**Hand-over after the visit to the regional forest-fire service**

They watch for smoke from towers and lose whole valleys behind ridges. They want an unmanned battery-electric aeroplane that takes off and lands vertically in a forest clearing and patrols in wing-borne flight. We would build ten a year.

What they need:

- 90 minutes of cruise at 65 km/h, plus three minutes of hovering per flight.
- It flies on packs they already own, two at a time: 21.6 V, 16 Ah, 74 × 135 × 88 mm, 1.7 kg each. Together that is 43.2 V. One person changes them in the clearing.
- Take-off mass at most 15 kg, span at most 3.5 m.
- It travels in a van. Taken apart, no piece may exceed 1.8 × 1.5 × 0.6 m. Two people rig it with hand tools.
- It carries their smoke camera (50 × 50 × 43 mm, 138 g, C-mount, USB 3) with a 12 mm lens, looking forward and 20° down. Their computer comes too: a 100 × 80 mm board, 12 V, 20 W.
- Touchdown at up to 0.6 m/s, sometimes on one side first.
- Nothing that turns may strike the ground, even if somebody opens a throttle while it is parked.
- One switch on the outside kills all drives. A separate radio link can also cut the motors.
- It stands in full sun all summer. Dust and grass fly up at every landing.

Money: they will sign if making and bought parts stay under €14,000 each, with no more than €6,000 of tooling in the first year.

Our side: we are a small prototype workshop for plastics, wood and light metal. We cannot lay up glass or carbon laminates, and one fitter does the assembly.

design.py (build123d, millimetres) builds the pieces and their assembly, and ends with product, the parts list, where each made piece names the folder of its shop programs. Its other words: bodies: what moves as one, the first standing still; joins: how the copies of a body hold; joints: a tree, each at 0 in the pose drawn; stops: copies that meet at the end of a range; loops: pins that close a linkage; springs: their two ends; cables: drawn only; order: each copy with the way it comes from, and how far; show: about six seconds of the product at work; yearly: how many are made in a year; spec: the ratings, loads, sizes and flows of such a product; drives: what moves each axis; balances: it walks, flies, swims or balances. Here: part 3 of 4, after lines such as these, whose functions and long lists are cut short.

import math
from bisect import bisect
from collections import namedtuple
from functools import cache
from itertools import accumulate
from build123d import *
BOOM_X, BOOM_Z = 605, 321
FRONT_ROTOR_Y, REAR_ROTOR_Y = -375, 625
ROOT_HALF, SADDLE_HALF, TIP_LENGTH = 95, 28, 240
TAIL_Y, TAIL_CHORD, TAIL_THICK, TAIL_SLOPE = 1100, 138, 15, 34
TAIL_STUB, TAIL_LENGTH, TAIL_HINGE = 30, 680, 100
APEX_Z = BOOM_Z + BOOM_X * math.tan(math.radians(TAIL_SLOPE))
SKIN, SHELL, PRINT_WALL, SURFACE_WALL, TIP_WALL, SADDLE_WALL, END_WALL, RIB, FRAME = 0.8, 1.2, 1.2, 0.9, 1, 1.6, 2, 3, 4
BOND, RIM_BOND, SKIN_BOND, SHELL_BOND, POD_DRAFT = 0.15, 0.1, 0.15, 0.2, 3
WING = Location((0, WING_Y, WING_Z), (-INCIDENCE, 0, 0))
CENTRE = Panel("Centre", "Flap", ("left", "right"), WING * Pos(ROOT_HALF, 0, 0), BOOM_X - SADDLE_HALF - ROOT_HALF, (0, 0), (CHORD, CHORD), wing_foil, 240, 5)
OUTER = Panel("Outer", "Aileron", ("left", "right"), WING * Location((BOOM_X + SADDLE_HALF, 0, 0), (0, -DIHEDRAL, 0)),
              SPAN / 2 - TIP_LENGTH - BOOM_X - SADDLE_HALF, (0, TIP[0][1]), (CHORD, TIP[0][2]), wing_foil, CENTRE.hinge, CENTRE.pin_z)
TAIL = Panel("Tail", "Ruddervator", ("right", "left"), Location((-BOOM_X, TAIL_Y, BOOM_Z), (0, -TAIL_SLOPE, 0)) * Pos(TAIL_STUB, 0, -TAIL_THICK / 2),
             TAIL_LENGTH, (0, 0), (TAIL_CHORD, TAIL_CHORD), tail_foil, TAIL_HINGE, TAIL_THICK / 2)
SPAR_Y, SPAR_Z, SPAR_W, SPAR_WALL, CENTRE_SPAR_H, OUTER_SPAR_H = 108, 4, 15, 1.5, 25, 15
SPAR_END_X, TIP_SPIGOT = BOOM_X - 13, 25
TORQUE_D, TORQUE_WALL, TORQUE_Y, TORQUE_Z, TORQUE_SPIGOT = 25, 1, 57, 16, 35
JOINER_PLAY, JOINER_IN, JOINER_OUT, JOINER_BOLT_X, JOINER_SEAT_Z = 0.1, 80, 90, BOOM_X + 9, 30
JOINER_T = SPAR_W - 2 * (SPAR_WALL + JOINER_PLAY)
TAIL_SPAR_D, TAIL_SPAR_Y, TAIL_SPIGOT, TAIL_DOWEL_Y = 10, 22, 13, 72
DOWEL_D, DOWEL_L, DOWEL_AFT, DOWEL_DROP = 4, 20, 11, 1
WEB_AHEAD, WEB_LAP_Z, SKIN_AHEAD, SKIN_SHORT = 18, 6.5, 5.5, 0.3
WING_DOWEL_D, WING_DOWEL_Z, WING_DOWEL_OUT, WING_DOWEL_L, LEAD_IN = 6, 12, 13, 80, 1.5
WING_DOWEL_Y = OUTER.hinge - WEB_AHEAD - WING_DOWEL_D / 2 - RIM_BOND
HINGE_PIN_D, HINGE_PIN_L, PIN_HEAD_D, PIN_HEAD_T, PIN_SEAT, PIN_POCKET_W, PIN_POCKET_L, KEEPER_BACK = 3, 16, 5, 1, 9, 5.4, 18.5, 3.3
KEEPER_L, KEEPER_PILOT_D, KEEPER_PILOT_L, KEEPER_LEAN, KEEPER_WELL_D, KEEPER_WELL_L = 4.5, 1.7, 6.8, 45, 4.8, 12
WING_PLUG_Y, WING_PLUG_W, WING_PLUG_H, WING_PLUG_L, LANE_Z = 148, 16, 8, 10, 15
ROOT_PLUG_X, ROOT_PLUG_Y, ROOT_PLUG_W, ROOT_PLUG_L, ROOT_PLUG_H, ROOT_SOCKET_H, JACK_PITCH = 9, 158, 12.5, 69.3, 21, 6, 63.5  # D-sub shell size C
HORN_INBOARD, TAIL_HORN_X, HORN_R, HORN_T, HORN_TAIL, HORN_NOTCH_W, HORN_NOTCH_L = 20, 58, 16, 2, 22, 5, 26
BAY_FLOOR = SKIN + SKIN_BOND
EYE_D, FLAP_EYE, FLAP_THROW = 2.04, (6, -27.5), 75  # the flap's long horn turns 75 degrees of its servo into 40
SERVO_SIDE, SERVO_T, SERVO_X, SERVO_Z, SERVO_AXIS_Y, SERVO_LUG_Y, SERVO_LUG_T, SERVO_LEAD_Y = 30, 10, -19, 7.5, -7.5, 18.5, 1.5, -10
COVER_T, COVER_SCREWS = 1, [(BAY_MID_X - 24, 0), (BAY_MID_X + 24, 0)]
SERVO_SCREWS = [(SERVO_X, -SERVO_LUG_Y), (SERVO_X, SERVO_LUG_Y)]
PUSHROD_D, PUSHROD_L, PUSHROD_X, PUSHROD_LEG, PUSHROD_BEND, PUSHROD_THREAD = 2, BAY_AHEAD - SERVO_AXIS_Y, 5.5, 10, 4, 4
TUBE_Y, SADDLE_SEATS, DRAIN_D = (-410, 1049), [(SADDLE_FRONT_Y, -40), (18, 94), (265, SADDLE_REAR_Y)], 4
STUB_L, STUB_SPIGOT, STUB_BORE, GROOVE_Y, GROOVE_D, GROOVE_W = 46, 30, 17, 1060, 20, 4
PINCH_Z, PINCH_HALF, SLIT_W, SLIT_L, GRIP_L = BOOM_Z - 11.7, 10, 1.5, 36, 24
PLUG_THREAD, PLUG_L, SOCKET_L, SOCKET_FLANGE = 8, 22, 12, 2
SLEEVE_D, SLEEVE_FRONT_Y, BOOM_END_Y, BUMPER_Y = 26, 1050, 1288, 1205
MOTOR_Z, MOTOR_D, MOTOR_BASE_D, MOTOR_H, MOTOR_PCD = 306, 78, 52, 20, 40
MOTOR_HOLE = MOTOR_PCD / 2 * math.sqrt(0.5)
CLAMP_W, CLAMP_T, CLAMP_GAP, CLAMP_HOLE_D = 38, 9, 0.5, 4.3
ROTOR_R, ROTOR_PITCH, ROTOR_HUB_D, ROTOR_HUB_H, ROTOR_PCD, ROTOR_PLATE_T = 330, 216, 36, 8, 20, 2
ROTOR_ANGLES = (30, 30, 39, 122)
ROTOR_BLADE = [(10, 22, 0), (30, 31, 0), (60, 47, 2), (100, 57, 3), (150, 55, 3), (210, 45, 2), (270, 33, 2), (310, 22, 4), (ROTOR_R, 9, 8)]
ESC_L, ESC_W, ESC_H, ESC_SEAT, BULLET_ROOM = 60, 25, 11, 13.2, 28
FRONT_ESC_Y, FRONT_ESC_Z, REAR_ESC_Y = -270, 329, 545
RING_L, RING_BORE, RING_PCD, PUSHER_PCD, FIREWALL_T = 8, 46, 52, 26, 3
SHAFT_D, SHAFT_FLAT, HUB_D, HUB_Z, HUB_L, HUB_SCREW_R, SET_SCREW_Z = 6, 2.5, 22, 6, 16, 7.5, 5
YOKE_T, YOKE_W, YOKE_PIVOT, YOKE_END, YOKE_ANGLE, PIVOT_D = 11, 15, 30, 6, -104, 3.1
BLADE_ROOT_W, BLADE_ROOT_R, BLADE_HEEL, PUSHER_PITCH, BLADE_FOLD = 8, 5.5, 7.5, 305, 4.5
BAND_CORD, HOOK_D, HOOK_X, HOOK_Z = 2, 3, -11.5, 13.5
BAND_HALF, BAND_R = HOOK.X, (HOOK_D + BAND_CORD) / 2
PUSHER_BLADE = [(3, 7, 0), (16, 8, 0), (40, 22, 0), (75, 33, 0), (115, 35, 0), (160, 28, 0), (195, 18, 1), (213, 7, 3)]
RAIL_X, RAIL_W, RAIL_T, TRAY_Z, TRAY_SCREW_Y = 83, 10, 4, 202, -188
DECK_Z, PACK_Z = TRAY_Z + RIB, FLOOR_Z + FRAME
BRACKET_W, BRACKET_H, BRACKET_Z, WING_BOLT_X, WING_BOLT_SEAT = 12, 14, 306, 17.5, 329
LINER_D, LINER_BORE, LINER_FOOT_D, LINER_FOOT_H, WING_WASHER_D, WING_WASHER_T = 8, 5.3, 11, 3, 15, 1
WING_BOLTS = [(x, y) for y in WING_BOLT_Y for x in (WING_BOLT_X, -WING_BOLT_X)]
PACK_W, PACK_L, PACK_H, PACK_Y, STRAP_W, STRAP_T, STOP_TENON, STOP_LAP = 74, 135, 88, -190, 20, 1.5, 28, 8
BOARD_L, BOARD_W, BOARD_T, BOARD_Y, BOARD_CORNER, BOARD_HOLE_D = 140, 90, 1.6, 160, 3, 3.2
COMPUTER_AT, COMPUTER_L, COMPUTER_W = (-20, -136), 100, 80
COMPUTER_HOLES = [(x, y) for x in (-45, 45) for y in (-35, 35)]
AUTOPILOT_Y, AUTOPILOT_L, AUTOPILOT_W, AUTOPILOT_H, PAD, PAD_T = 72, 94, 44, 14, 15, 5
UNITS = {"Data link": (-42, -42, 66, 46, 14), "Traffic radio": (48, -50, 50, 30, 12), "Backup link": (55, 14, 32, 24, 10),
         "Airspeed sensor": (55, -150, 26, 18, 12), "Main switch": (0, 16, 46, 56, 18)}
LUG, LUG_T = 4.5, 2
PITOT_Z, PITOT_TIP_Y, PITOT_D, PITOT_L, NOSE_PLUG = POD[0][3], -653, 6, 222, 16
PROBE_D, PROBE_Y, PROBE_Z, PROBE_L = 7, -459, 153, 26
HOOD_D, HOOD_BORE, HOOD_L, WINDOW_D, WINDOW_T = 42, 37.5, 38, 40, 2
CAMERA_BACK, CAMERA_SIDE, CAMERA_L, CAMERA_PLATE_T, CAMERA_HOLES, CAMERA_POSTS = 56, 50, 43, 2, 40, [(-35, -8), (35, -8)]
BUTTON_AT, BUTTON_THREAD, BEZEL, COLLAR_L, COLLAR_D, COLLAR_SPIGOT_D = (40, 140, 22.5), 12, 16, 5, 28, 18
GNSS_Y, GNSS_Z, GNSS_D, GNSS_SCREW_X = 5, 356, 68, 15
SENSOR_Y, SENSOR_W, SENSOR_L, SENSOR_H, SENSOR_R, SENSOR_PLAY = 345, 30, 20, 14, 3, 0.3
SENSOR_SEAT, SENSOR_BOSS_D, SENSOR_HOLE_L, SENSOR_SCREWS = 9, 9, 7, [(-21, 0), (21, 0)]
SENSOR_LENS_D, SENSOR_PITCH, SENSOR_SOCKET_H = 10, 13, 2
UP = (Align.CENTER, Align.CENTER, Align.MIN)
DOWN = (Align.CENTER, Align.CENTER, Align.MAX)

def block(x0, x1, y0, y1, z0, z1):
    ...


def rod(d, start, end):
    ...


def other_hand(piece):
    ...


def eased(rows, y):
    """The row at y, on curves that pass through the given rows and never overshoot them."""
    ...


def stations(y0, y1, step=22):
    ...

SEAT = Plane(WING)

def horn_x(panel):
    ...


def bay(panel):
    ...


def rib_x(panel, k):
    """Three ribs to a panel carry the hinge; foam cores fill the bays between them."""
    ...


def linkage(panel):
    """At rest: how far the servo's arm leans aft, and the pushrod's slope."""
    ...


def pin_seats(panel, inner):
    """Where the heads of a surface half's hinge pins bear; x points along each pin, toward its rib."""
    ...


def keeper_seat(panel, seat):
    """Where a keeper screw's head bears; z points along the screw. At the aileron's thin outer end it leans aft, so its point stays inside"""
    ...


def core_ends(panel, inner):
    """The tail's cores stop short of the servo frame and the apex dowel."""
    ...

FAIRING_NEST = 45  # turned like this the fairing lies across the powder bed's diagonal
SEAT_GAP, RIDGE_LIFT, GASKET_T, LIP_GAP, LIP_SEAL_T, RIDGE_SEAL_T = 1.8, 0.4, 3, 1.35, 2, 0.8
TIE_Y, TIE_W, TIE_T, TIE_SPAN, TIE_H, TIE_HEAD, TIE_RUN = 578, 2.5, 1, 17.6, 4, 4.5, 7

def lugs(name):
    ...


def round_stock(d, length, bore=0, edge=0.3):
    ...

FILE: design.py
# ================================================================ bought: motors and propellers
BEARING_D, BEARING_W = 15, 5  # ball bearing 696, two in the pusher's motor
LIFT_SHAFT_D, LIFT_BEARING_D = 15, 24  # ball bearing 6802, two in each lift motor
LIFT_BEARINGS, PUSHER_BEARINGS = (1.5, 9.5), (-5.5, -48)


def motor_bearing(bore, outside):
    with BuildPart() as part:
        Cylinder(outside / 2, BEARING_W, align=UP)
        Hole(bore / 2)
        with BuildSketch(Plane.XY, Plane.XY.offset(BEARING_W)):
            Circle(outside / 2 - 1.2)
            Circle(bore / 2 + 1.5, mode=Mode.SUBTRACT)
        extrude(amount=0.3, both=True, mode=Mode.SUBTRACT)
    return part.part


def wound_stator(bore, outside, stack, teeth, coil):
    """A laminated ring with a coil on each tooth."""
    root, tip = bore / 2 + 2, outside / 2
    with BuildPart() as part:
        Cylinder(root + 0.5, stack)
        with PolarLocations((root + tip) / 2, teeth):
            Box(tip - root, coil - 1.5, stack)
            Box(tip - root - 2, coil, stack + 3)
        Hole(bore / 2)
    return part.part


def make_lift_motor_base():
    with BuildPart() as part:
        Cylinder(MOTOR_BASE_D / 2, 3.5, align=UP)
        Cylinder(47 / 2, 13.5, align=UP)
        Cylinder(LIFT_BEARING_D / 2 + 1.5, LIFT_BEARINGS[1] + BEARING_W, align=UP)
        Hole(LIFT_BEARING_D / 2 - 1)
        with Locations((0, 0, LIFT_BEARINGS[0] + BEARING_W)):
            Cylinder(LIFT_BEARING_D / 2, 10, align=DOWN, mode=Mode.SUBTRACT)
        with Locations((0, 0, LIFT_BEARINGS[1])):
            Cylinder(LIFT_BEARING_D / 2, 10, align=UP, mode=Mode.SUBTRACT)
        with PolarLocations(MOTOR_PCD / 2, 4, 45):
            Hole(4 / 2)
        with PolarLocations(18, 4):
            Hole(4)
    return part.part


def make_lift_motor_stator():
    return wound_stator(47, 68, 6, 24, 5.5)


def make_lift_motor_bell():
    """The bell with its 28 magnets and its shaft; a collar on the shaft's end hangs it from the upper bearing."""
    r, shaft, journal, collar = MOTOR_D / 2, SHAFT_D / 2 - 0.02, LIFT_SHAFT_D / 2 - 0.02, LIFT_SHAFT_D / 2 + 1.3
    top, low = LIFT_BEARINGS[0] - 0.05, LIFT_BEARINGS[1] + BEARING_W + 0.05
    with BuildPart() as part:
        with BuildSketch(Plane.XZ):
            Polygon((0, low), (5, low), (5, 0.4), (collar, 0.4), (collar, top), (journal, top), (journal, low), (collar, low), (collar, 15), (r - 2, 15), (r - 2, 4), (r, 4), (r, 15.5), (r - 2, 17),
                    (16, 18), (16, MOTOR_H), (shaft, MOTOR_H), (shaft, MOTOR_H + ROTOR_HUB_H + ROTOR_PLATE_T), (0, MOTOR_H + ROTOR_HUB_H + ROTOR_PLATE_T), align=None)
        revolve()
        with Locations((0, 0, 9.5)):
            with PolarLocations(r - 3, 28):
                Box(2.6, 6, 7)
        with Locations((0, 0, 15)):
            with PolarLocations(26, 8):
                Cylinder(7, 8, align=UP, mode=Mode.SUBTRACT)
            with PolarLocations(ROTOR_PCD / 2, 4, 45):
                Cylinder(3 / 2, 8, align=UP, mode=Mode.SUBTRACT)
    return part.part


def make_lift_motor_bearing():
    return motor_bearing(LIFT_SHAFT_D, LIFT_BEARING_D)


def blade_section(plane, chord, sweep, twist, thick):
    """A cambered section on a plane across the blade: its nose toward the plane's +x, lifted toward +y by the twist."""
    at = lambda u, v: plane.from_local_coords(Vector(chord * (0.5 - u) - sweep, thick * v).rotate(Axis.Z, twist))
    points = [at(*p) for p in ((1, 0.06), (0.65, 0.45), (0.3, 0.6), (0.08, 0.36), (0, 0), (0.08, -0.28), (0.3, -0.4), (0.65, -0.25), (1, -0.06))]
    return Wire([Edge.make_spline(points, parameters=list(range(9))), Edge.make_line(points[-1], points[0])])


@cache
def make_rotor_cw():
    """Clockwise as seen from above."""
    sections = []
    for r, chord, sweep in (eased(ROTOR_BLADE, r) for r in stations(ROTOR_BLADE[0][0], ROTOR_R, 20)):
        twist = math.degrees(math.atan(ROTOR_PITCH / (2 * math.pi * r))) * min(1, r / 90) ** 2
        sections.append(blade_section(Plane((r, 0, ROTOR_HUB_H / 2), (0, 1, 0), (-1, 0, 0)), chord, sweep, twist, 6 - 5 * r / ROTOR_R))
    with BuildPart() as part:
        Cylinder(ROTOR_HUB_D / 2, ROTOR_HUB_H, rotation=(0, 0, 90), align=UP)
        with PolarLocations(0, 2):
            add(Solid.make_loft(sections))
        Hole(SHAFT_D / 2)
        with PolarLocations(ROTOR_PCD / 2, 4, 45):
            Hole(3.2 / 2)
    return part.part


def make_rotor_ccw():
    return other_hand(make_rotor_cw())


def make_pusher_motor_base():
    with BuildPart() as part:
        Cylinder(18, 12, align=DOWN)
        Cylinder(9, -PUSHER_BEARINGS[1], align=DOWN)
        CounterBoreHole(BEARING_D / 2 - 1, BEARING_D / 2, -PUSHER_BEARINGS[0])
        with Locations((0, 0, PUSHER_BEARINGS[1])):
            Cylinder(BEARING_D / 2, BEARING_W, align=UP, mode=Mode.SUBTRACT)
        with PolarLocations(PUSHER_PCD / 2, 4, 45):
            Hole(3 / 2, 8)
        with PolarLocations(13.5, 4):
            Hole(3)
    return part.part


def make_pusher_motor_stator():
    return wound_stator(18, 34, 26, 12, 5)


def make_pusher_motor_bell():
    shaft, end = SHAFT_D / 2 - 0.02, HUB_Z + HUB_L + YOKE_T
    front, rear = PUSHER_BEARINGS[1] - 0.05, PUSHER_BEARINGS[0] + BEARING_W + 0.05
    with BuildPart() as part:
        with BuildSketch(Plane.XZ):
            Polygon((0, -55), (18, -55), (21, -52), (21, -14), (19.5, -14), (19.5, -51), (4.3, -51), (4.3, front), (shaft, front), (shaft, rear), (4.3, rear),
                    (4.3, HUB_Z), (shaft, HUB_Z), (shaft, end - 0.5), (shaft - 0.5, end), (0, end), align=None)
        revolve()
        with Locations((0, 0, -30)):
            with PolarLocations(18.7, 14):
                Box(2.4, 6, 26)
        with Locations((0, 0, -50)):
            with PolarLocations(12, 5):
                Cylinder(4, 6, align=DOWN, mode=Mode.SUBTRACT)
        add(block(-3, 3, SHAFT_FLAT, 4, HUB_Z + 1, HUB_Z + 2 * SET_SCREW_Z - 1), mode=Mode.SUBTRACT)
    return part.part


def make_pusher_motor_bearing():
    return motor_bearing(SHAFT_D, BEARING_D)


def make_pusher_blade():
    """A headed hook on its root carries the folding band, which stays aft of the yoke and the pivot through the whole swing"""
    sections = []
    for s, chord, sweep in (eased(PUSHER_BLADE, s) for s in stations(PUSHER_BLADE[0][0], PUSHER_BLADE[-1][0], 13)):
        twist = math.degrees(math.atan(PUSHER_PITCH / (2 * math.pi * (YOKE_PIVOT + s)))) * min(1, s / 45) ** 2
        sections.append(blade_section(Plane((0, 0, s), (0, -1, 0), (0, 0, 1)), chord, sweep, twist, 7 - 6 * s / PUSHER_BLADE[-1][0]))
    with BuildPart() as part:
        Cylinder(BLADE_ROOT_R, BLADE_ROOT_W, rotation=(90, 0, 0))
        add(block(0, BLADE_ROOT_R - 0.5, -1.7, 1.7, -BLADE_HEEL, 0))
        add(block(-BLADE_HEEL, 0, -1.7, 1.7, 0, BLADE_ROOT_R - 0.5), rotation=(0, BLADE_FOLD, 0))
        add(Solid.make_loft(sections))
        with BuildSketch(Plane.XZ.offset(BAND_CORD / 2 + 0.3)):
            SlotCenterPoint((HOOK_X / 2, (HOOK_Z + BLADE_ROOT_R) / 2), (HOOK_X, HOOK_Z), HOOK_D + 2)
        extrude(amount=2.5)
        add([rod(HOOK_D, (HOOK_X, -2, HOOK_Z), (HOOK_X, 2, HOOK_Z)), rod(HOOK_D + 3, (HOOK_X, BAND_CORD / 2 + 0.3, HOOK_Z), (HOOK_X, 2.5, HOOK_Z))])
        with Locations(Plane.XZ):
            Hole(PIVOT_D / 2)
    return part.part


def make_folding_band():
    with BuildPart() as part:
        with BuildSketch(Plane.YZ):
            with GridLocations(2 * BAND_R, 0, 2, 1):
                Circle(BAND_CORD / 2)
        extrude(amount=BAND_HALF, both=True)
        for way in (1, -1):
            with BuildSketch(Plane.YZ.offset(way * BAND_HALF)):
                with Locations((-way * BAND_R, 0)):
                    Circle(BAND_CORD / 2)
            revolve(axis=Axis((way * BAND_HALF, 0, 0), (0, 0, 1)), revolution_arc=180)
    return part.part


def make_motor_controller():
    with BuildPart() as part:
        Box(ESC_W, ESC_L, ESC_H, align=UP)
        with Locations((0, 0, ESC_H)):
            with GridLocations(3.4, 0, 7, 1):
                Box(2, ESC_L, 6, mode=Mode.SUBTRACT)
    return part.part


# ================================================================ bought: servos, connectors, avionics
def make_servo_case():
    with BuildPart() as part:
        with Locations((SERVO_X, 0, SERVO_Z)):
            Box(SERVO_SIDE, SERVO_SIDE, SERVO_T)
            chamfer(part.edges().filter_by(Axis.X), 1)
            Box(10, 2 * SERVO_LUG_Y + 6, SERVO_LUG_T)
        with Locations(*SERVO_SCREWS):
            Hole(1.2)
        add(rod(5, (-12, SERVO_AXIS_Y, SERVO_Z), (0, SERVO_AXIS_Y, SERVO_Z)), mode=Mode.SUBTRACT)
    return part.part


def make_servo_arm():
    with BuildPart() as part:
        with BuildSketch(Plane.YZ):
            Circle(4)
            Polygon((-3.5, 0), (-2.5, -HORN_R), (2.5, -HORN_R), (3.5, 0), align=None)
            with Locations((0, -HORN_R)):
                Circle(2.8)
                Circle(EYE_D / 2, mode=Mode.SUBTRACT)
        extrude(amount=HORN_T / 2, both=True)
        add(rod(4.94, (-11.95, 0, 0), (0, 0, 0)))
    return part.part


def make_root_socket():
    with BuildPart() as part:
        Box(ROOT_PLUG_W, ROOT_PLUG_L, ROOT_SOCKET_H, align=DOWN)
        with BuildSketch():
            RectangleRounded(ROOT_PLUG_W - 3, JACK_PITCH - 8, 2)
        extrude(amount=1)
        with BuildSketch(Plane.XY.offset(-ROOT_SOCKET_H)):
            Trapezoid(52.8, 8.4, 80, rotation=90)
        extrude(amount=5.2, mode=Mode.SUBTRACT)
        with GridLocations(0, JACK_PITCH, 1, 2):
            Hole(3 / 2)
    return part.part


def make_root_plug():
    with BuildPart() as part:
        Box(ROOT_PLUG_W, ROOT_PLUG_L, RIB, align=DOWN)
        Box(ROOT_PLUG_W, JACK_PITCH - 8, ROOT_PLUG_H, align=DOWN)
        with BuildSketch():
            Trapezoid(52.4, 8, 80, rotation=90)
        extrude(amount=5)
        with GridLocations(0, JACK_PITCH, 1, 2):
            Hole(3.2 / 2)
    return part.part


def make_panel_plug():
    """In the wing root's right outlet plug and socket change places, so that crossed leads don't fit"""
    with BuildPart() as part:
        Box(ROOT_PLUG_W, ROOT_PLUG_L, ROOT_SOCKET_H, align=DOWN)
        with BuildSketch():
            RectangleRounded(ROOT_PLUG_W - 3, JACK_PITCH - 8, 2)
        extrude(amount=1)
        with BuildSketch(Plane.XY.offset(-ROOT_SOCKET_H)):
            Trapezoid(52.4, 8, 80, rotation=90)
        extrude(amount=-5)
        with GridLocations(0, JACK_PITCH, 1, 2):
            Hole(3 / 2)
    return part.part


def make_lead_socket():
    with BuildPart() as part:
        Box(ROOT_PLUG_W, ROOT_PLUG_L, RIB, align=DOWN)
        Box(ROOT_PLUG_W, JACK_PITCH - 8, ROOT_PLUG_H, align=DOWN)
        with BuildSketch():
            Trapezoid(52.8, 8.4, 80, rotation=90)
        extrude(amount=-5.2, mode=Mode.SUBTRACT)
        with GridLocations(0, JACK_PITCH, 1, 2):
            Hole(3.2 / 2)
    return part.part


def make_boom_plug():
    with BuildPart() as part:
        Cylinder(5, PLUG_L, align=UP)
        chamfer(part.edges().sort_by(Axis.Z)[-1], 1.5)
        Cylinder(PLUG_THREAD / 2, 6, align=DOWN)
    return part.part


def make_boom_socket():
    with BuildPart() as part:
        Cylinder((STUB_BORE - BOND) / 2, SOCKET_L, align=DOWN)
        Cylinder(STUB_BORE / 2 + 1, SOCKET_FLANGE, align=DOWN)
        Hole(PLUG_THREAD / 2, 8)
    return part.part


def make_wing_plug():
    with BuildPart() as part:
        Box(WING_PLUG_W, WING_PLUG_H, WING_PLUG_L, align=UP)
        Box(WING_PLUG_W - 4, WING_PLUG_H - 4, 5, align=DOWN)
    return part.part


def make_wing_socket():
    with BuildPart() as part:
        Box(WING_PLUG_W, WING_PLUG_H, WING_PLUG_L, align=DOWN)
        Box(WING_PLUG_W - 3.5, WING_PLUG_H - 3.5, 5.2, align=DOWN, mode=Mode.SUBTRACT)
    return part.part


PACK_SOCKET_X, PACK_SOCKET_Y, PACK_SOCKET_L, PACK_SOCKET_H = 22, -56, 16, 9


def make_battery_pack():
    with BuildPart() as part:
        Box(PACK_W, PACK_L, PACK_H)
        fillet(part.edges().filter_by(Axis.Y), 6)
        with Locations((PACK_SOCKET_X, PACK_SOCKET_Y, PACK_H / 2)):
            Box(21, PACK_SOCKET_L, 2 * PACK_SOCKET_H)
    return part.part


def make_battery_strap():
    with BuildPart() as part:
        with BuildSketch(Plane.YZ):
            RectangleRounded(PACK_L + 2 * STRAP_T, PACK_H + FRAME + 2 * STRAP_T, STRAP_T)
            Rectangle(PACK_L, PACK_H + FRAME, mode=Mode.SUBTRACT)
        extrude(amount=STRAP_W / 2, both=True)
    return part.part


def make_cable_tie():
    """Threaded through the outer slots of the air outlet, it holds the pusher's three leads on the webs between them"""
    with BuildPart() as part:
        with BuildSketch(Plane.XZ):
            SlotOverall(TIE_SPAN + 2 * TIE_T, TIE_H + 2 * TIE_T)
            SlotOverall(TIE_SPAN, TIE_H, mode=Mode.SUBTRACT)
        extrude(amount=TIE_W / 2, both=True)
        with Locations(((TIE_SPAN + TIE_T + TIE_HEAD) / 2, 0, TIE_T)):
            Box(TIE_HEAD, TIE_HEAD, TIE_HEAD)
    return part.part


def cased_unit(name):
    """A case with a lug at each end and a keyed socket on its lid."""
    _, _, length, width, high = UNITS[name]
    with BuildPart() as part:
        with BuildSketch():
            RectangleRounded(width, length, 2)
        extrude(amount=high - 2)
        Box(14, 6, high, align=UP)
        with BuildSketch():
            SlotOverall(length + 4 * LUG, 2 * LUG, rotation=90)
            with GridLocations(0, length + 2 * LUG, 1, 2):
                Circle(3.2 / 2, mode=Mode.SUBTRACT)
        extrude(amount=LUG_T)
    return part.part


def make_data_link():
    return cased_unit("Data link")


def make_traffic_radio():
    return cased_unit("Traffic radio")


def make_backup_link():
    return cased_unit("Backup link")


def make_airspeed_sensor():
    return cased_unit("Airspeed sensor")


def make_main_switch():
    return cased_unit("Main switch")


def make_ground_sensor():
    """Its two lenses look down, flush with the belly; on its lid are keyed sockets for the backup link and the pusher's controller"""
    with BuildPart() as part:
        with BuildSketch():
            RectangleRounded(SENSOR_W, SENSOR_L, SENSOR_R)
        extrude(amount=SENSOR_H)
        chamfer(part.edges().group_by(Axis.Z)[0], 0.5)
        with BuildSketch(Plane.XY.offset(SENSOR_SEAT)):
            SlotCenterPoint((0, 0), SENSOR_SCREWS[1], SENSOR_BOSS_D)
            with Locations(*SENSOR_SCREWS):
                Circle(3.4 / 2, mode=Mode.SUBTRACT)
        extrude(amount=LUG_T)
        with GridLocations(SENSOR_PITCH, 0, 2, 1):
            Cylinder(SENSOR_LENS_D / 2, 0.5, align=UP, mode=Mode.SUBTRACT)
            with Locations((0, 0, SENSOR_H)):
                Box(8, 5, SENSOR_SOCKET_H, align=UP)
    return part.part


def make_autopilot():
    with BuildPart() as part:
        with BuildSketch():
            RectangleRounded(AUTOPILOT_L, AUTOPILOT_W, 4)
        extrude(amount=AUTOPILOT_H)
        with BuildSketch(Pos(0, -5, AUTOPILOT_H)):
            RectangleRounded(32, 32, 3)
        extrude(amount=16)
        chamfer(part.edges().group_by(Axis.Z)[-1], 1.5)
    return part.part


def make_computer_board():
    with BuildPart() as part:
        with BuildSketch():
            RectangleRounded(COMPUTER_L, COMPUTER_W, 3)
            with Locations(*COMPUTER_HOLES):
                Circle(3.2 / 2, mode=Mode.SUBTRACT)
        extrude(amount=BOARD_T)
        Box(70, 45, 8, align=UP)
        with GridLocations(19, 65, 4, 2):
            Box(15, 14, 12, align=UP)
    return part.part


def make_computer_cooler():
    with BuildPart() as part:
        Box(62, 42, 18, align=UP)
        with Locations((0, 0, 3)):
            with GridLocations(4, 0, 15, 1):
                Box(2.6, 42, 15, align=UP, mode=Mode.SUBTRACT)
    return part.part


def make_computer_fan():
    with BuildPart() as part:
        with BuildSketch():
            RectangleRounded(40, 40, 3)
            Circle(18.5, mode=Mode.SUBTRACT)
            Circle(8)
            with PolarLocations(13, 7):
                Rectangle(12.5, 2.5, rotation=15)
        extrude(amount=7)
    return part.part


def make_camera():
    with BuildPart() as part:
        Box(CAMERA_SIDE, CAMERA_SIDE, CAMERA_L, align=UP)
        chamfer(part.edges().filter_by(Axis.Z), 2)
        Hole(25.4 / 2, 8)  # C-mount, 1"-32
        with GridLocations(CAMERA_HOLES, CAMERA_HOLES, 2, 2):
            Hole(3 / 2, 8)
    return part.part


LENS_D, LENS_L, LENS_BORE, LENS_SEATS = 36, 50, 22, (4, 25, 46)


def make_lens_barrel():
    with BuildPart() as part:
        Cylinder(25.4 / 2, 4, align=UP)  # C-mount, 1"-32
        Cylinder(LENS_D / 2, LENS_L, align=DOWN)
        Hole(LENS_BORE / 2 - 1)
        with Locations(*((0, 0, -z) for z in LENS_SEATS)):
            Cylinder(LENS_BORE / 2, 2.8, mode=Mode.SUBTRACT)
    return part.part


def make_lens_element():
    with BuildPart() as part:
        with BuildSketch(Plane.XZ):
            with BuildLine():
                front = TangentArc((0, 3), (LENS_BORE / 2, 1), tangent=(1, 0))
                back = TangentArc((0, -3), (LENS_BORE / 2, -1), tangent=(1, 0))
                Line(front @ 0, back @ 0)
                Line(front @ 1, back @ 1)
            make_face()
        revolve()
    return part.part


def make_camera_plate():
    with BuildPart() as part:
        with BuildSketch():
            RectangleRounded(CAMERA_SIDE, CAMERA_SIDE, 5)
            with Locations((0, CAMERA_POSTS[0][1])):
                SlotCenterToCenter(2 * CAMERA_POSTS[1][0], 14)
            Circle(HOOD_BORE / 2, mode=Mode.SUBTRACT)
            with Locations(*CAMERA_POSTS, *GridLocations(CAMERA_HOLES, CAMERA_HOLES, 2, 2)):
                Circle(3.4 / 2, mode=Mode.SUBTRACT)
        extrude(amount=CAMERA_PLATE_T)
    return part.part


def make_camera_window():
    return round_stock(WINDOW_D - 2 * BOND, WINDOW_T)


def make_pitot_tube():
    with BuildPart() as part:
        Cylinder(PITOT_D / 2, PITOT_L, align=UP)
        Cylinder(PITOT_D / 2 + 0.75, 28, align=UP)
        chamfer(part.edges().sort_by(Axis.Z)[0], 2)
        Hole(1)
    return part.part


def make_air_probe():
    return round_stock(PROBE_D, PROBE_L)


def make_antenna_base():
    with BuildPart() as part:
        Cylinder(GNSS_D / 2, 11, align=UP)
        fillet(part.edges().filter_by(GeomType.CIRCLE), 4)
        with GridLocations(2 * GNSS_SCREW_X, 0, 2, 1):
            Hole(3 / 2, 7)
    return part.part


def make_antenna_dome():
    with BuildPart() as part:
        with BuildSketch(Plane.XZ):
            with BuildLine():
                Polyline((0, 5), (0, 0), (GNSS_D / 2 - 4, 0), (GNSS_D / 2 - 4, 1))
                TangentArc((0, 5), (GNSS_D / 2 - 4, 1), tangent=(1, 0))
            make_face()
        revolve()
    return part.part


BUTTON_L = 18


def button(square):
    with BuildPart() as part:
        with BuildSketch():
            RectangleRounded(BEZEL + 2, BEZEL, 1.5) if square else Circle(BEZEL / 2)
        extrude(amount=2)
        with BuildSketch():
            RectangleRounded(BEZEL - 2, BEZEL - 4, 1) if square else Circle(BEZEL / 2 - 2.5)
        extrude(amount=3.5)
        Cylinder(BUTTON_THREAD / 2, BUTTON_L, align=DOWN)
    return part.part


def make_power_button():
    return button(True)


def make_arming_button():
    return button(False)


def make_button_nut():
    return nut(BUTTON_THREAD, 15, 2.5)


def make_tail_bumper():
    with BuildPart() as part:
        Cylinder(10, 8, align=DOWN)
        fillet(part.edges().sort_by(Axis.Z)[0], 4)
    return part.part


# ================================================================ bought: fasteners
def cap_screw(d, length):
    head, key = {3: (5.5, 2.5), 4: (7, 3), 5: (8.5, 4)}[d]
    with BuildPart() as part:
        Cylinder(head / 2, d, align=UP)
        Cylinder(d / 2, length, align=DOWN)
        chamfer([part.edges().sort_by(Axis.Z)[k] for k in (0, -1)], d / 10)
        with BuildSketch(Plane.XY.offset(d)):
            RegularPolygon(key / 2, 6, major_radius=False)
        extrude(amount=-0.55 * d, mode=Mode.SUBTRACT)
    return part.part


def nut(d, flats, high, collar=0):
    with BuildPart() as part:
        with BuildSketch():
            RegularPolygon(flats / 2, 6, major_radius=False)
        extrude(amount=high)
        if collar:
            Cylinder(flats / 2 - 0.25, high + collar, align=UP)
        Hole(d / 2)
    return part.part


def washer(bore, outside, thick, align=UP):
    with BuildPart() as part:
        Cylinder(outside / 2, thick, align=align)
        Hole(bore / 2)
    return part.part


def make_button_head_screw():
    with BuildPart() as part:
        with BuildSketch(Plane.XZ):
            with BuildLine():
                Polyline((1.2, 1.65), (0, 1.65), (0, -8), (1.15, -8), (1.5, -7.65), (1.5, 0), (2.85, 0), (2.85, 0.25))
                RadiusArc((1.2, 1.65), (2.85, 0.25), 3)
            make_face()
        revolve()
        with BuildSketch(Plane.XY.offset(0.65)):
            RegularPolygon(1, 6, major_radius=False)
        extrude(amount=2, mode=Mode.SUBTRACT)
    return part.part


def tapping_screw(length):
    with BuildPart() as part:
        with BuildSketch(Plane.XZ):
            Polygon((0, -length), (0.2, -length), (1.1, 1.75 - length), (1.1, 0), (2.1, 0), (2.1, 1.05), (1.4, 1.8), (0, 1.8), align=None)
        revolve()
        with Locations((0, 0, 0.85)):
            Box(2.2, 0.5, 2, align=UP, mode=Mode.SUBTRACT)
            Box(0.5, 2.2, 2, align=UP, mode=Mode.SUBTRACT)
    return part.part


def make_tapping_screw():
    return tapping_screw(6.5)


def make_keeper_screw():
    return tapping_screw(KEEPER_L)


def make_set_screw():
    with BuildPart() as part:
        Cylinder(2, 8, align=DOWN)
        chamfer(part.edges().sort_by(Axis.Z)[0], 0.45)
        with BuildSketch():
            RegularPolygon(1, 6, major_radius=False)
        extrude(amount=-2, mode=Mode.SUBTRACT)
    return part.part


def make_wing_bolt():
    return cap_screw(5, 35)


def make_joiner_bolt():
    return cap_screw(4, 10)


def make_bracket_screw():
    return cap_screw(4, 16)


def make_motor_screw():
    return cap_screw(4, 35)


def make_pinch_screw():
    return cap_screw(3, 30)


def make_leg_screw():
    return cap_screw(3, 30)


def make_blade_screw():
    return cap_screw(3, 20)


def make_yoke_screw():
    return cap_screw(3, 20)


def make_rotor_screw():
    return cap_screw(3, 14)


def make_board_screw():
    return cap_screw(3, 16)


def make_unit_screw():
    return cap_screw(3, 10)


def make_lock_nut():
    return nut(3, 5.5, 2.4, 1.6)


def make_pushrod_nut():
    return nut(2, 4, 1.6, 0.6)


def make_leg_washer():
    return washer(3.2, 7, 0.5)


def make_bracket_washer():
    return washer(4.3, 9, 0.8)


def make_insert():
    return washer(3, 4, 4, DOWN)


def make_wing_washer():
    return washer(5.3, WING_WASHER_D, WING_WASHER_T)


def make_hinge_pin():
    with BuildPart() as part:
        Cylinder(HINGE_PIN_D / 2, HINGE_PIN_L, align=UP)
        chamfer(part.edges().sort_by(Axis.Z)[-1], 0.5)
        Cylinder(PIN_HEAD_D / 2, PIN_HEAD_T, align=DOWN)
    return part.part


# ================================================================ where the copies stand
def flipped(v):
    return Vector(-v.X, v.Y, v.Z)


def across(place, even="x"):
    """The same place on the other side of the aircraft, for a mirrored piece or one that is symmetric along its own axis `even`."""
    plane = Plane(place)
    return Plane(flipped(plane.origin), flipped(plane.x_dir) * (-1 if even == "x" else 1), flipped(plane.z_dir) * (-1 if even == "z" else 1)).location


def spot(place, x=0, y=0, z=0):
    return (place * Pos(x, y, z)).position


def facing(origin, way):
    return Plane(origin, z_dir=way).location


def circle_of(pcd, z):
    return [Rot(0, 0, a) * Pos(pcd / 2, 0, z) for a in (45, 135, 225, 315)]


def placed(piece, name):
    return [place * piece for place in PLACES[name]]


PIECES, PLACES, BODIES = {}, {}, {"airframe": []}
JOINS, JOINTS, LOOPS, STOPS, SPRINGS, DRIVES, CABLES = [], [], [], [], [], [], []
HOME, OVER, ALONG_X = Location(), Rot(180, 0, 0), Plane.YZ.location
LEFT, RIGHT, FRONT, REAR, ABOVE, BELOW = (Vector(*v) for v in ((1, 0, 0), (-1, 0, 0), (0, -1, 0), (0, 1, 0), (0, 0, 1), (0, 0, -1)))
WHITE, ORANGE, BLACK, CARBON, PLY = "white paint", "#e8341c paint", "black plastic", "#1b1c1e plastic", "plywood"
ALUMINIUM, ANODISED = "aluminium 6061-T6", "black anodised"


def copy(name, place):
    PLACES.setdefault(name, []).append(place)
    return f"{name}-{len(PLACES[name])}"


def made(name, material, finish, place, folder=None, **more):
    PIECES.setdefault(name, {"folder": folder or name.lower().replace(" ", "_"), "material": material, "finish": finish, **more})
    return copy(name, place)


def bought(name, what, finish=None, material=None, grams=None, **more):
    PIECES[name] = {key: value for key, value in dict(bought=what, finish=finish, material=material, grams=grams, **more).items() if value}


def tapped(d, pitch, mouths, depth, male=False):
    return [{"male": male, "d": d, "pitch": pitch, "from": list(spot(p)), "to": list(spot(p, z=depth))} for p in mouths]


def join(kind, one, *others):
    JOINS.extend([one, other, kind] for other in others)


def put(copies, *moves):
    """A step of the assembly; the moves lead from the copy's place outward."""
    step = {"put": [copies] if isinstance(copies, str) else list(copies)}
    if len(moves) == 1:
        step.update({"from": list(moves[0].normalized()), "travel": moves[0].length})
    elif moves:
        step["path"] = [list(move) for move in moves]
    return step


def group(name, steps, *moves):
    return [{"group": name, "steps": steps}, put("@" + name, *moves)]


def hinge(name, on, at, axis, copies, **more):
    BODIES[name] = copies
    JOINTS.append({"name": name, "type": "hinge", "on": on, "moves": name, "at": list(at), "axis": list(axis), **more})


# ---------------------------------------------------------------- bought parts
LIFT_MOTOR = "brushless outrunner motor 6806, 24 slots 28 poles, 120 rpm/V, 44 V 1000 W, 15 mm shaft in two ball bearings 6802"
PUSHER_MOTOR = "brushless outrunner motor 4255, 12 slots 14 poles, 150 rpm/V, 44 V 900 W, two ball bearings 696"
SERVO = "thin digital wing servo 30 x 10 x 30, steel gears 300:1, 6 V 1 A, 0.75 N m"
COMPUTER = "embedded graphics computer, 70 x 45 module on a 100 x 80 carrier with cooler and fan, 12 V 20 W"
ANTENNA = "satellite receiver with compass, 68 mm puck, 5 V 0.5 W"
LENS = "compact C-mount lens 12 mm for a one-inch sensor, 36 x 50, fixed iris, focus locked by a ring"
CFRP = "carbon fibre"
bought("Lift motor base", LIFT_MOTOR, ANODISED, "aluminium", 40, threads=tapped(4, 0.7, circle_of(MOTOR_PCD, 0), 13.5))
bought("Lift motor stator", LIFT_MOTOR, "copper", "copper", 105)
bought("Lift motor bearing", LIFT_MOTOR, "stainless steel", "stainless steel", 7)
bought("Lift motor bell", LIFT_MOTOR, ANODISED, "aluminium", 80, threads=tapped(3, 0.5, circle_of(ROTOR_PCD, MOTOR_H), -6))
bought("Rotor CW", "carbon propeller 26 x 8.5 in, clockwise", CARBON, CFRP, 68)
bought("Rotor CCW", "carbon propeller 26 x 8.5 in, counter-clockwise", CARBON, CFRP, 68)
bought("Pusher motor base", PUSHER_MOTOR, ANODISED, "aluminium", 30, threads=tapped(3, 0.5, circle_of(PUSHER_PCD, 0), -8))
bought("Pusher motor stator", PUSHER_MOTOR, "copper", "copper", 130)
bought("Pusher motor bearing", PUSHER_MOTOR, "stainless steel", "stainless steel", 4)
bought("Pusher motor bell", PUSHER_MOTOR, ANODISED, "aluminium", 95)
bought("Pusher blade", "carbon folding propeller blade 19 x 12 in, 8 mm root with band hook, 3 mm eye", CARBON, CFRP, 18)
bought("Motor controller", "sensorless motor controller (ESC) 60 V 40 A in a finned case, with bullet sockets", "aluminium", "aluminium", 40)
bought("Servo case", SERVO, "aluminium", "aluminium", 22)
bought("Servo arm", SERVO, BLACK, "aluminium", 2)
# The band stays stretched far for the whole flight, so it is of a soft, high-stretch grade; a sealing O-ring must not replace it
bought("Folding band", "high-stretch silicone ring 20 x 2, 50 Shore A, 600 % or more at break, stretched by a quarter when folded", "dark red rubber", "silicone", 0.3)
bought("Cable tie", "weatherproof nylon cable tie 2.5 mm, cut to length", "white plastic", "PA6", 0.2)
bought("Root plug", "mixed D-sub plug 21W4 with hood, 4 poles 40 A and 17 signal poles", "dark grey plastic", "PA6", 24)
bought("Root socket", "mixed D-sub socket 21W4, 4 poles 40 A and 17 signal poles", "nickel", "PA6", 16, threads=tapped(3, 0.5, GridLocations(0, JACK_PITCH, 1, 2), -ROOT_SOCKET_H))
bought("Panel plug", "mixed D-sub plug 21W4, 4 poles 40 A and 17 signal poles", "nickel", "PA6", 16, threads=tapped(3, 0.5, GridLocations(0, JACK_PITCH, 1, 2), -ROOT_SOCKET_H))
bought("Lead socket", "mixed D-sub socket 21W4 with hood, 4 poles 40 A and 17 signal poles", "dark grey plastic", "PA6", 24)
bought("Boom plug", "keyed M8 cable plug, 3 poles 4 A, IP67", BLACK, "PA6", 4, threads=tapped(PLUG_THREAD, 1, [HOME], -6, male=True))
bought("Boom socket", "keyed M8 flange socket, 3 poles 4 A, IP67", BLACK, "PA6", 4, threads=tapped(PLUG_THREAD, 1, [HOME], -8))
bought("Wing plug", "servo plug, 6 poles 5 A", "green plastic", "PA6", 2)
bought("Wing socket", "servo socket, 6 poles 5 A", "green plastic", "PA6", 2)
bought("Battery pack", "lithium-ion battery pack 6S4P 21.6 V 16 Ah, with protection board, thermistor and XT90 anti-spark socket", "blue plastic", None, 1700)
bought("Battery strap", "hook-and-loop battery strap 20 mm", "black fabric", "fabric", 10)
bought("Main switch", "solid-state main switch 60 V 150 A with precharge and 125 A fuse", "aluminium", "aluminium", 60)
bought("Autopilot", "autopilot with duplicate inertial sensors, barometer, two 5 V 2.5 W inlets and 14 outputs on two servo rails", "dark grey plastic", "ABS", 73)
bought("Computer board", COMPUTER, "green plastic", "FR4", 85)
bought("Computer cooler", COMPUTER, ANODISED, "aluminium", 55)
bought("Computer fan", COMPUTER, BLACK, "PBT-GF30", 8)
bought("Data link", "LTE modem with built-in antennas, USB 5 V 4 W", "dark grey plastic", "ABS", 45)
bought("Traffic radio", "ADS-B and FLARM transceiver 5 V 1.5 W", "red plastic", "ABS", 28)
bought("Backup link", "868 MHz control and motor-cut receiver 5 V 1 W, with five normally closed solid-state relays 100 mA", BLACK, "ABS", 14)
bought("Airspeed sensor", "differential pressure sensor 5 V 0.1 W", BLACK, "ABS", 8)
bought("Ground sensor", "laser time-of-flight distance sensor 0.05 to 8 m, IP65, 5 V 0.5 W, with a normally open solid-state relay output 100 mA", BLACK, "PC", 12)
bought("Camera", "global-shutter colour camera 8.8 MP, C-mount, USB 3, 5 V 4 W", "blue anodised", "aluminium", 138,
       threads=tapped(3, 0.5, GridLocations(CAMERA_HOLES, CAMERA_HOLES, 2, 2), 8) + tapped(25.4, 0.794, [HOME], 8))
bought("Lens element", LENS, "clear", "glass", 4)
bought("Lens barrel", LENS, ANODISED, "aluminium", 75, threads=tapped(25.4, 0.794, [HOME], 4, male=True))
bought("Camera window", "coated glass window 40 x 2", "clear", "glass", 6)
bought("Pitot tube", "pitot-static tube 6 x 222", CARBON, CFRP, 10)
bought("Air probe", "air temperature and humidity probe 7 x 26, 5 V 0.01 W", BLACK, "PA6", 2)
bought("Antenna base", ANTENNA, "white plastic", "ASA", 40, threads=tapped(3, 0.5, GridLocations(2 * GNSS_SCREW_X, 0, 2, 1), 7))
bought("Antenna dome", ANTENNA, "dark grey plastic", "ASA", 8)
for name, what in (("Power button", "square latching"), ("Arming button", "round momentary")):
    bought(name, f"{what} push switch M12, IP65, 60 V 0.5 A", BLACK, "PA6", 6, threads=tapped(BUTTON_THREAD, 0.75, [HOME], -12, male=True))
bought("Button nut", "panel nut M12 x 0.75", "nickel", "brass", 2, threads=tapped(BUTTON_THREAD, 0.75, [HOME], 2.5))
bought("Lip seal", "self-adhesive closed-cell foam tape 5 x 2, cut to length", "white foam", "foam", 1)
bought("Ridge seal", "self-adhesive closed-cell foam tape 3.5 x 0.8, cut to length", "white foam", "foam", 0.1)
bought("Tail bumper", "self-adhesive rubber bumper 20 x 8", "black rubber", "rubber EPDM", 2.5)
bought("Centre spar", "pultruded carbon box tube 25 x 15 x 1.5, cut to length", CARBON, CFRP, 205)
bought("Torque tube", "roll-wrapped carbon tube 25 x 1, plies at 45 degrees, cut to length", CARBON, CFRP, 138)
bought("Boom tube", "roll-wrapped carbon tube 22 x 1, cut to length", WHITE, CFRP, 149)
bought("Outer spar", "pultruded carbon box tube 15 x 15 x 1.5, cut to length", CARBON, CFRP, 80)
bought("Tail spar", "pultruded carbon tube 10 x 1, cut to length", CARBON, CFRP, 31)
bought("Skid rod", "pultruded carbon tube 6 x 1, cut to length", CARBON, CFRP, 10)
bought("Wing dowel", "pultruded carbon rod 6, cut to length", CARBON, CFRP, 3.5)
bought("Dowel", "pultruded carbon rod 4, cut to length", CARBON, CFRP, 0.4)
bought("Hinge pin", "clevis pin with head 3 x 16 (ISO 2341 A)", "stainless steel", "stainless steel 304", 1)
bought("Wing washer", "large washer 5.3 x 15 x 1 (ISO 7093)", "stainless steel", "stainless steel 304", 1.2)
# Every screw that ends in a tapped hole or an insert is set with medium-strength thread locker
for name, what in {"Wing bolt": "ISO4762 M5x35", "Joiner bolt": "ISO4762 M4x10", "Bracket screw": "ISO4762 M4x16", "Motor screw": "ISO4762 M4x35",
                   "Pinch screw": "ISO4762 M3x30", "Leg screw": "ISO4762 M3x30", "Pushrod nut": "ISO10511 M2", "Yoke screw": "ISO4762 M3x20",
                   "Rotor screw": "ISO4762 M3x14", "Board screw": "ISO4762 M3x16", "Unit screw": "ISO4762 M3x10", "Button head screw": "ISO7380 M3x8",
                   "Set screw": "ISO4026 M4x8", "Tapping screw": "TAPPING 2.2x6.5", "Lock nut": "ISO10511 M3", "Leg washer": "ISO7089 M3",
                   "Bracket washer": "ISO7089 M4", "Keeper screw": "TAPPING 2.2x4.5"}.items():
    bought(name, what, "black oxide", "stainless steel 304")
bought("Blade screw", "ISO4762 M3x20", "black oxide", "alloy steel 42CrMo4")  # class 12.9: each blade pulls with 720 N at full speed
bought("Insert", "INSERT M3x4")

# ---------------------------------------------------------------- a wing or tail panel with its control surface and servo
def build_panel(panel, side):
    """Places one panel; gives its steps of assembly, its ribs and cores, and its outward direction."""
    mirrored, name, title = side != panel.sides[0], panel.name, f"{side} {panel.surface.lower()}"
    at = lambda place=HOME, even="x": across(panel.place * place, even) if mirrored else panel.place * place
    out, aft, up = ((at(Pos(way)).position - at().position) for way in (LEFT, REAR, ABOVE))
    lower = made(f"{name} lower skin {side}", "ASA", ORANGE if panel is TAIL else WHITE, at())
    upper = (made(f"{name} upper skin {side}", "ASA", WHITE, at()) if panel is OUTER else
             made(f"{name} upper skin", "ASA", WHITE, at(Pos(panel.length * mirrored, 0, 0))))
    web = made(f"{name} rear spar", PLY, PLY, at(Pos(0, panel.hinge - WEB_AHEAD + RIB * (not mirrored), 0) * Plane.XZ.location, "z"))
    cores = [made(f"{name} {half} core {side}", "foam", "grey foam", at()) if panel is OUTER or (panel is CENTRE and half == "inner") else
             made(f"{name} {half} core", "foam", "grey foam", at(Pos(sum(core_ends(panel, half == "inner")) * mirrored, 0, 0))) for half in ("inner", "outer")]
    kinds = [f"rib {letter}" for letter in "ACE"] if panel is OUTER else ["hinge rib"] * 3
    ribs = [made(f"{name} {kind}", PLY, PLY, at(Pos(rib_x(panel, k) + RIB * mirrored, 0, 0) * ALONG_X, "z")) for k, kind in enumerate(kinds)]
    on_pin = lambda x, way=LEFT: facing((x, panel.hinge, panel.pin_z), way)
    bushes = [made("Hinge bush", "PA6", "white plastic", at(place)) for place in (on_pin(RIB, RIGHT), on_pin(rib_x(panel, 1) + RIB, RIGHT), on_pin(rib_x(panel, 2)))]
    seats = pin_seats(panel, inner=True) + pin_seats(panel, inner=False)
    pins = [copy("Hinge pin", at(seat * ALONG_X)) for seat in seats]
    keepers = [copy("Keeper screw", at(keeper_seat(panel, seat) * OVER)) for seat in seats]
    halves = [made(f"{panel.surface} {half} {side}", "PA12", ORANGE if panel is TAIL else WHITE, at()) for half in ("inner", "outer")]
    dowel = copy("Dowel", at(Pos(0, DOWEL_AFT, -DOWEL_DROP) * on_pin((panel.length - DOWEL_L) / 2)))
    horn_at = Pos(horn_x(panel), panel.hinge, panel.pin_z)
    horn = made("Flap horn" if panel is CENTRE else "Horn", ALUMINIUM, "aluminium", at(horn_at * ALONG_X, "z") * Pos(0, 0, -HORN_T / 2))
    lean, slope = linkage(panel)
    shaft = bay(panel) * Location((0, SERVO_AXIS_Y, SERVO_Z), (lean, 0, 0))
    eye = shaft * Location((0, 0, -HORN_R), (slope - lean, 0, 0))
    frame = made("Servo frame", "PA12", "white plastic", at(bay(panel), "y"))
    case = copy("Servo case", at(bay(panel) * Pos(0, 0, SERVO_Z), "z") * Pos(0, 0, -SERVO_Z))
    arm = copy("Servo arm", at(shaft, "y"))
    lid = at(bay(panel) * Pos(0, 0, BAY_FLOOR - COVER_T / 2), "z") * Pos(0, 0, -COVER_T / 2)
    cover = made("Tail servo cover", "ASA", ORANGE, lid, "servo_cover") if panel is TAIL else made("Servo cover", "ASA", WHITE, lid)
    lug_screws = [copy("Tapping screw", at(bay(panel) * Pos(x, y, SERVO_Z - SERVO_LUG_T / 2) * OVER)) for x, y in SERVO_SCREWS]
    cover_screws = [copy("Tapping screw", at(bay(panel) * Pos(x, y, BAY_FLOOR - COVER_T) * OVER)) for x, y in COVER_SCREWS]
    ends = [facing((PUSHROD_X - PUSHROD_LEG, y, 0), LEFT) for y in (0, PUSHROD_L)]
    pushrod = made("Pushrod", "stainless spring steel 301", "stainless steel", at(eye, "z"), threads=tapped(PUSHROD_D, 0.4, ends, PUSHROD_THREAD, male=True))
    nuts = [copy("Pushrod nut", at(eye * facing((-HORN_T / 2 - 0.2, y, 0), RIGHT))) for y in (0, PUSHROD_L)]

    for piece in (lower, upper):
        join("glue", piece, web, *ribs, *cores)
    join("glue", lower, upper)
    join("glue", web, *ribs, *cores)
    join("glue", frame, lower)
    for bush, holder in zip(bushes, ribs):
        join("glue", bush, holder)
    join("glue", halves[0], halves[1], dowel, horn)
    join("glue", halves[1], dowel)

    # Aileron and ruddervator follow their servos one to one; at full flap the servo has a leverage of 1.9. Positive is trailing edge down.
    axis, travel = out * (1 if mirrored else -1), {"Flap": [0, FLAP_THROW], "Aileron": [-20, 20], "Ruddervator": [-25, 25]}[panel.surface]
    hinge(f"{title} servo", "airframe", at(shaft).position, axis, [arm], range=travel)
    hinge(f"{title} pushrod", f"{title} servo", at(eye).position, axis, [pushrod, *nuts])
    hinge(title, "airframe", at(horn_at).position, axis, [*halves, dowel, horn, *pins, *keepers])
    LOOPS.append({"between": [f"{title} pushrod", title], "at": list(at(eye * Pos(0, PUSHROD_L, 0)).position), "axis": list(axis)})
    DRIVES.append({"joint": f"{title} servo", "by": [case, arm], "rated": 0.3, "peak": 0.75, "speed": 400, "brake": False})

    steps = [put(lower), put(web, up * 60), put(ribs, up * 60), put(frame, up * 60),
             put(bushes[:2], out * 5, aft * 40), put(bushes[2], out * -5, aft * 40), put(cores, up * 60), put(upper, up * 60),
             *group(title, [put(halves[0]), put(horn, up * -40), put(dowel, out * 30), put(halves[1], out * 30)], aft * 60),
             put(pins[:2], out * (HINGE_PIN_L + 0.5), up * -30), put(pins[2], out * -(HINGE_PIN_L + 0.5), up * -30),
             *(put(screw, at(keeper_seat(panel, seat) * Pos(0, 0, -40)).position - at(keeper_seat(panel, seat)).position) for screw, seat in zip(keepers, seats)),
             put([case, arm], up * -50), put(lug_screws, up * -40), put(cover, up * -40), put(cover_screws, up * -40),
             put(pushrod, out * 10, up * -30), put(nuts, out * -8, up * -30)]
    return steps, ribs, cores, out, at


def build_outer_panel(side):
    steps, ribs, cores, out, at = build_panel(OUTER, side)
    on_wing = lambda place, even="x": WING * place if side == "left" else across(WING * place, even)
    outward = LEFT if side == "left" else RIGHT
    spar = copy("Outer spar", at(Pos((OUTER.length + TIP_SPIGOT) * (side == "right"), 0, 0)))
    tip = made(f"Wing tip {side}", "PA12", ORANGE, at(Pos(OUTER.length, 0, 0)))
    joiner = made("Wing joiner", "aluminium 7075-T6", "aluminium", on_wing(Pos(JOINER_BOLT_X, SPAR_Y, 0) * Plane.XZ.location, "z") * Pos(0, 0, -JOINER_T / 2))
    dowel = copy("Wing dowel", on_wing(facing((BOOM_X + SADDLE_HALF - WING_DOWEL_OUT, WING_DOWEL_Y, WING_DOWEL_Z), LEFT)))
    plug = copy("Wing plug", at(WING_PLUG))
    bolt = copy("Joiner bolt", on_wing(Pos(JOINER_BOLT_X, SPAR_Y, JOINER_SEAT_Z)))
    join("glue", spar, *ribs, *cores, tip, joiner)
    join("glue", tip, ribs[-1])
    join("glue", dowel, ribs[0], f"Outer rear spar-{len(PLACES['Outer rear spar'])}")
    join("glue", plug, ribs[0])
    steps[4:4] = [put(spar, out * 700), put(joiner, out * -120), put(dowel, outward * -200), put(plug, out * -130)]
    seat = at(Pos(OUTER.length, 0, END_WALL) * Pos(*BUTTON_AT))
    rise = Plane(seat).z_dir
    collar = made("Button collar", "PA12", "white plastic", seat)
    switch, panel_nut = copy("Power button" if side == "left" else "Arming button", seat), copy("Button nut", seat * Pos(0, 0, -COLLAR_L) * OVER)
    join("glue", collar, tip)
    steps += [put(tip, out * 50), *group(f"{side} button", [put(collar), put(switch, rise * 40), put(panel_nut, rise * -30)], rise * 40)]
    return [*group(f"{side} outer panel", steps, outward * 140), put(bolt, SEAT.z_dir * 50)]


WING_PLUG = Pos(0, WING_PLUG_Y, LANE_Z) * ALONG_X


def on_boom(side, y, z=BOOM_Z, x=0):
    return Pos((BOOM_X + x) * (1 if side == "left" else -1), y, z)


def tail_joint(side, tail_socket, tube):
    """Gives the steps that end the boom in its stub and the servo's connector, and those that clamp the tail on it."""
    end, outward = on_boom(side, TUBE_Y[1]) * facing((0, 0, 0), REAR), SIDES[side]
    stub = made("Boom stub", ALUMINIUM, "aluminium", end)
    socket, plug = (copy(name, end * Pos(0, 0, STUB_L + SOCKET_FLANGE)) for name in ("Boom socket", "Boom plug"))
    head, foot = (on_boom(side, GROOVE_Y, PINCH_Z) * facing(way * PINCH_HALF, way) for way in (outward, -outward))
    washers = [copy("Leg washer", place) for place in (head, foot)]
    screw, lock_nut = copy("Pinch screw", head * Pos(0, 0, 0.5)), copy("Lock nut", foot * Pos(0, 0, 0.5))
    join("glue", stub, tube, socket)
    join("clamp", tail_socket, stub)
    return ([put(stub, REAR * 50), put(socket, REAR * 30), put(plug, REAR * 30)],
            [put(washers[0], outward * 30), put(screw, outward * 50), put(washers[1], outward * -30), put(lock_nut, outward * -30)])


def build_lift_drive(side, end, y, angle):
    """Gives the steps that put the upper clamps in, and those that hang the motor and its rotor under the boom."""
    title, motor = f"{end} {side} rotor", on_boom(side, y, MOTOR_Z) * OVER
    turning, hand = motor * Rot(0, 0, -angle), "CW" if (end == "front") == (side == "left") else "CCW"
    caps, saddles = ([made("Motor clamp", ALUMINIUM, ANODISED, on_boom(side, y + dy) * Rot(turn, 0, 0) * Pos(0, 0, -CLAMP_T / 2)) for dy in (-MOTOR_HOLE, MOTOR_HOLE)] for turn in (90, -90))
    screws = [copy("Motor screw", on_boom(side, y) * place) for place in circle_of(MOTOR_PCD, BOOM_Z - MOTOR_Z)]
    base, stator, bell = copy("Lift motor base", motor), copy("Lift motor stator", motor * Pos(0, 0, 9.5)), copy("Lift motor bell", turning)
    bearings = [copy("Lift motor bearing", motor * Pos(0, 0, z)) for z in LIFT_BEARINGS]
    rotor = copy(f"Rotor {hand}", turning * Pos(0, 0, MOTOR_H))
    plate = made("Rotor plate", ALUMINIUM, ANODISED, turning * Pos(0, 0, MOTOR_H + ROTOR_HUB_H))
    rotor_screws = [copy("Rotor screw", turning * place) for place in circle_of(ROTOR_PCD, MOTOR_H + ROTOR_HUB_H + ROTOR_PLATE_T)]
    hinge(title, "airframe", motor.position, BELOW if hand == "CW" else ABOVE, [bell, rotor, plate, *rotor_screws])
    DRIVES.append({"joint": title, "by": [base, bell], "rated": 1.1, "peak": 2, "speed": 27000, "brake": False})
    return ([put(caps, BELOW * 60)],
            [put(saddles, BELOW * 40), put([base, stator, bell, *bearings], BELOW * 40), put(screws, ABOVE * 70)],
            [put(rotor, BELOW * 25), put(plate, BELOW * 25), put(rotor_screws, BELOW * 30)])


def build_booms(side):
    """Gives the saddle, its steps, the steps that add the boom, those that add the rotors, and the tail socket with its steps and those that clamp it."""
    left = side == "left"
    outward, station = (LEFT if left else RIGHT), on_boom(side, 0, 0)
    saddle = made(f"Boom saddle {side}", "PA12", WHITE, station)
    fairing = made(f"Boom fairing {side}", "PA12", WHITE, station * Rot(0, 0, -FAIRING_NEST * outward.X))
    nacelle = made("Rear nacelle", "PA12", WHITE, station)
    tail_socket = made(f"Tail socket {side}", "PA12", WHITE, station)
    tube = copy("Boom tube", on_boom(side, TUBE_Y[0]) * facing((0, 0, 0), REAR))
    cover = made("Cable cover", "PA12", WHITE, station)
    wing_socket = copy("Wing socket", OUTER.place * WING_PLUG if left else across(OUTER.place * WING_PLUG))
    front_esc = copy("Motor controller", on_boom(side, FRONT_ESC_Y, FRONT_ESC_Z, ESC_SEAT) * Rot(0, 90 if left else -90, 0))
    rear_esc = copy("Motor controller", on_boom(side, REAR_ESC_Y, BOOM_Z + ESC_SEAT))
    bumper = copy("Tail bumper", on_boom(side, BUMPER_Y, BOOM_Z - SLEEVE_D / 2 - 0.5))
    join("glue", fairing, tube, saddle, front_esc)
    join("glue", nacelle, tube, rear_esc)
    join("glue", tube, saddle, cover)
    join("glue", wing_socket, saddle)
    join("glue", bumper, tail_socket)
    stub_steps, clamp_steps = tail_joint(side, tail_socket, tube)
    front_caps, front_motor, front_rotor = build_lift_drive(side, "front", FRONT_ROTOR_Y, ROTOR_ANGLES[not left])
    rear_caps, rear_motor, rear_rotor = build_lift_drive(side, "rear", REAR_ROTOR_Y, ROTOR_ANGLES[2 + (not left)])
    return Booms(saddle, [put(saddle), put(wing_socket, Plane(PLACES["Wing socket"][-1]).z_dir * 30)],
                 [put(fairing, FRONT * 30), put(cover, ABOVE * 30), put(nacelle, REAR * 30), *front_caps, *rear_caps, put(tube, REAR * 1200),
                  *front_motor, *rear_motor, put(front_esc, outward * 40), put(rear_esc, ABOVE * 40), *stub_steps],
                 front_rotor + rear_rotor, tail_socket, [put(tail_socket), put(bumper, BELOW * 20)], clamp_steps)


Booms = namedtuple("Booms", "saddle saddle_steps steps rotor_steps socket socket_steps clamp_steps")
SIDES = {"left": LEFT, "right": RIGHT}


def build_centre_wing(booms):
    root, spar = made("Wing root", "PA12", WHITE, HOME), copy("Centre spar", WING * Pos(-SPAR_END_X, 0, 0))
    antenna = [copy("Antenna base", Pos(0, GNSS_Y, GNSS_Z)), copy("Antenna dome", Pos(0, GNSS_Y, GNSS_Z + 11))]
    screws = [copy("Unit screw", Pos(x, GNSS_Y, GNSS_Z - 5) * OVER) for x in (GNSS_SCREW_X, -GNSS_SCREW_X)]
    gasket = made("Seat gasket", "foam", "white foam", WING * Pos(0, 0, RIDGE_LIFT - GASKET_T))
    torque_tube = copy("Torque tube", WING * facing((-SPAR_END_X, TORQUE_Y, TORQUE_Z), LEFT))
    liners = [made("Wing bolt liner", ALUMINIUM, "aluminium", Pos(*at, BRACKET_Z)) for at in WING_BOLTS]
    outlets = [WING * Pos(x, ROOT_PLUG_Y, 0) for x in (ROOT_PLUG_X, -ROOT_PLUG_X)]
    sockets, plugs = ([copy(name, place * Pos(0, 0, z)) for name, place in zip(names, outlets)]
                      for names, z in ((("Root socket", "Panel plug"), 0), (("Root plug", "Lead socket"), -ROOT_SOCKET_H)))
    jacks = [copy("Button head screw", place * Pos(0, way * JACK_PITCH / 2, -ROOT_SOCKET_H - RIB) * OVER) for place in outlets for way in (1, -1)]
    join("glue", root, spar, torque_tube, gasket, *liners, *sockets)
    steps = [put(root), put(spar, LEFT * 720), put(torque_tube, LEFT * 720), put(antenna, ABOVE * 30), put(screws, BELOW * 80), put(gasket, BELOW * 40),
             put(liners, BELOW * 40), *(put(copies, SEAT.z_dir * -40) for copies in (sockets, plugs, jacks))]
    for side, outward in SIDES.items():
        panel_steps, ribs, cores, _, _ = build_panel(CENTRE, side)
        for tube in (spar, torque_tube):
            join("glue", tube, *ribs, *cores, booms[side].saddle)
        join("glue", ribs[0], root)
        join("glue", ribs[-1], booms[side].saddle)
        steps += group(f"{side} centre panel", panel_steps, outward * 540) + group(f"{side} saddle", booms[side].saddle_steps, outward * 120)
    return steps


def build_tail(booms):
    apex = made("Apex connector", "PA12", "dark grey paint", Pos(0, TAIL_Y, APEX_Z))
    steps = [put(apex)]
    for side in SIDES:
        panel_steps, ribs, cores, out, at = build_panel(TAIL, side)
        spar = copy("Tail spar", at(facing((-TAIL_SPIGOT, TAIL_SPAR_Y, TAIL.pin_z), LEFT)))
        dowels = [copy("Dowel", at(facing((x - DOWEL_L / 2, TAIL_DOWEL_Y, TAIL.pin_z), LEFT))) for x in (0, TAIL_LENGTH)]
        join("glue", spar, *ribs, *cores)
        for end, end_rib, dowel in zip((booms[side].socket, apex), ribs[::2], dowels):
            join("glue", end, spar, end_rib, dowel)
        panel_steps[4:4] = [put(spar, out * 740), put(dowels[0], out * -30), put(dowels[1], out * 30)]
        steps += group(f"{side} tail panel", panel_steps + group(f"{side} tail socket", booms[side].socket_steps, out * -40), out * -40)
    return steps


# ---------------------------------------------------------------- pod
def unit_place(name, at=None):
    """The main switch hangs under the tray; the other units stand on it."""
    return Pos(*(at or UNITS[name][:2])) * (Pos(0, 0, TRAY_Z) * OVER if name == "Main switch" else Pos(0, 0, DECK_Z))


def bolted_on(name):
    unit, way = copy(name, unit_place(name)), Plane(unit_place(name)).z_dir
    screws = [copy("Unit screw", unit_place(name, at) * Pos(0, 0, LUG_T)) for at in lugs(name)]
    nuts = [copy("Lock nut", unit_place(name, at) * Pos(0, 0, -RIB) * OVER) for at in lugs(name)]
    return [put(unit, way * 60), put(screws, way * 60), put(nuts, way * -40)]
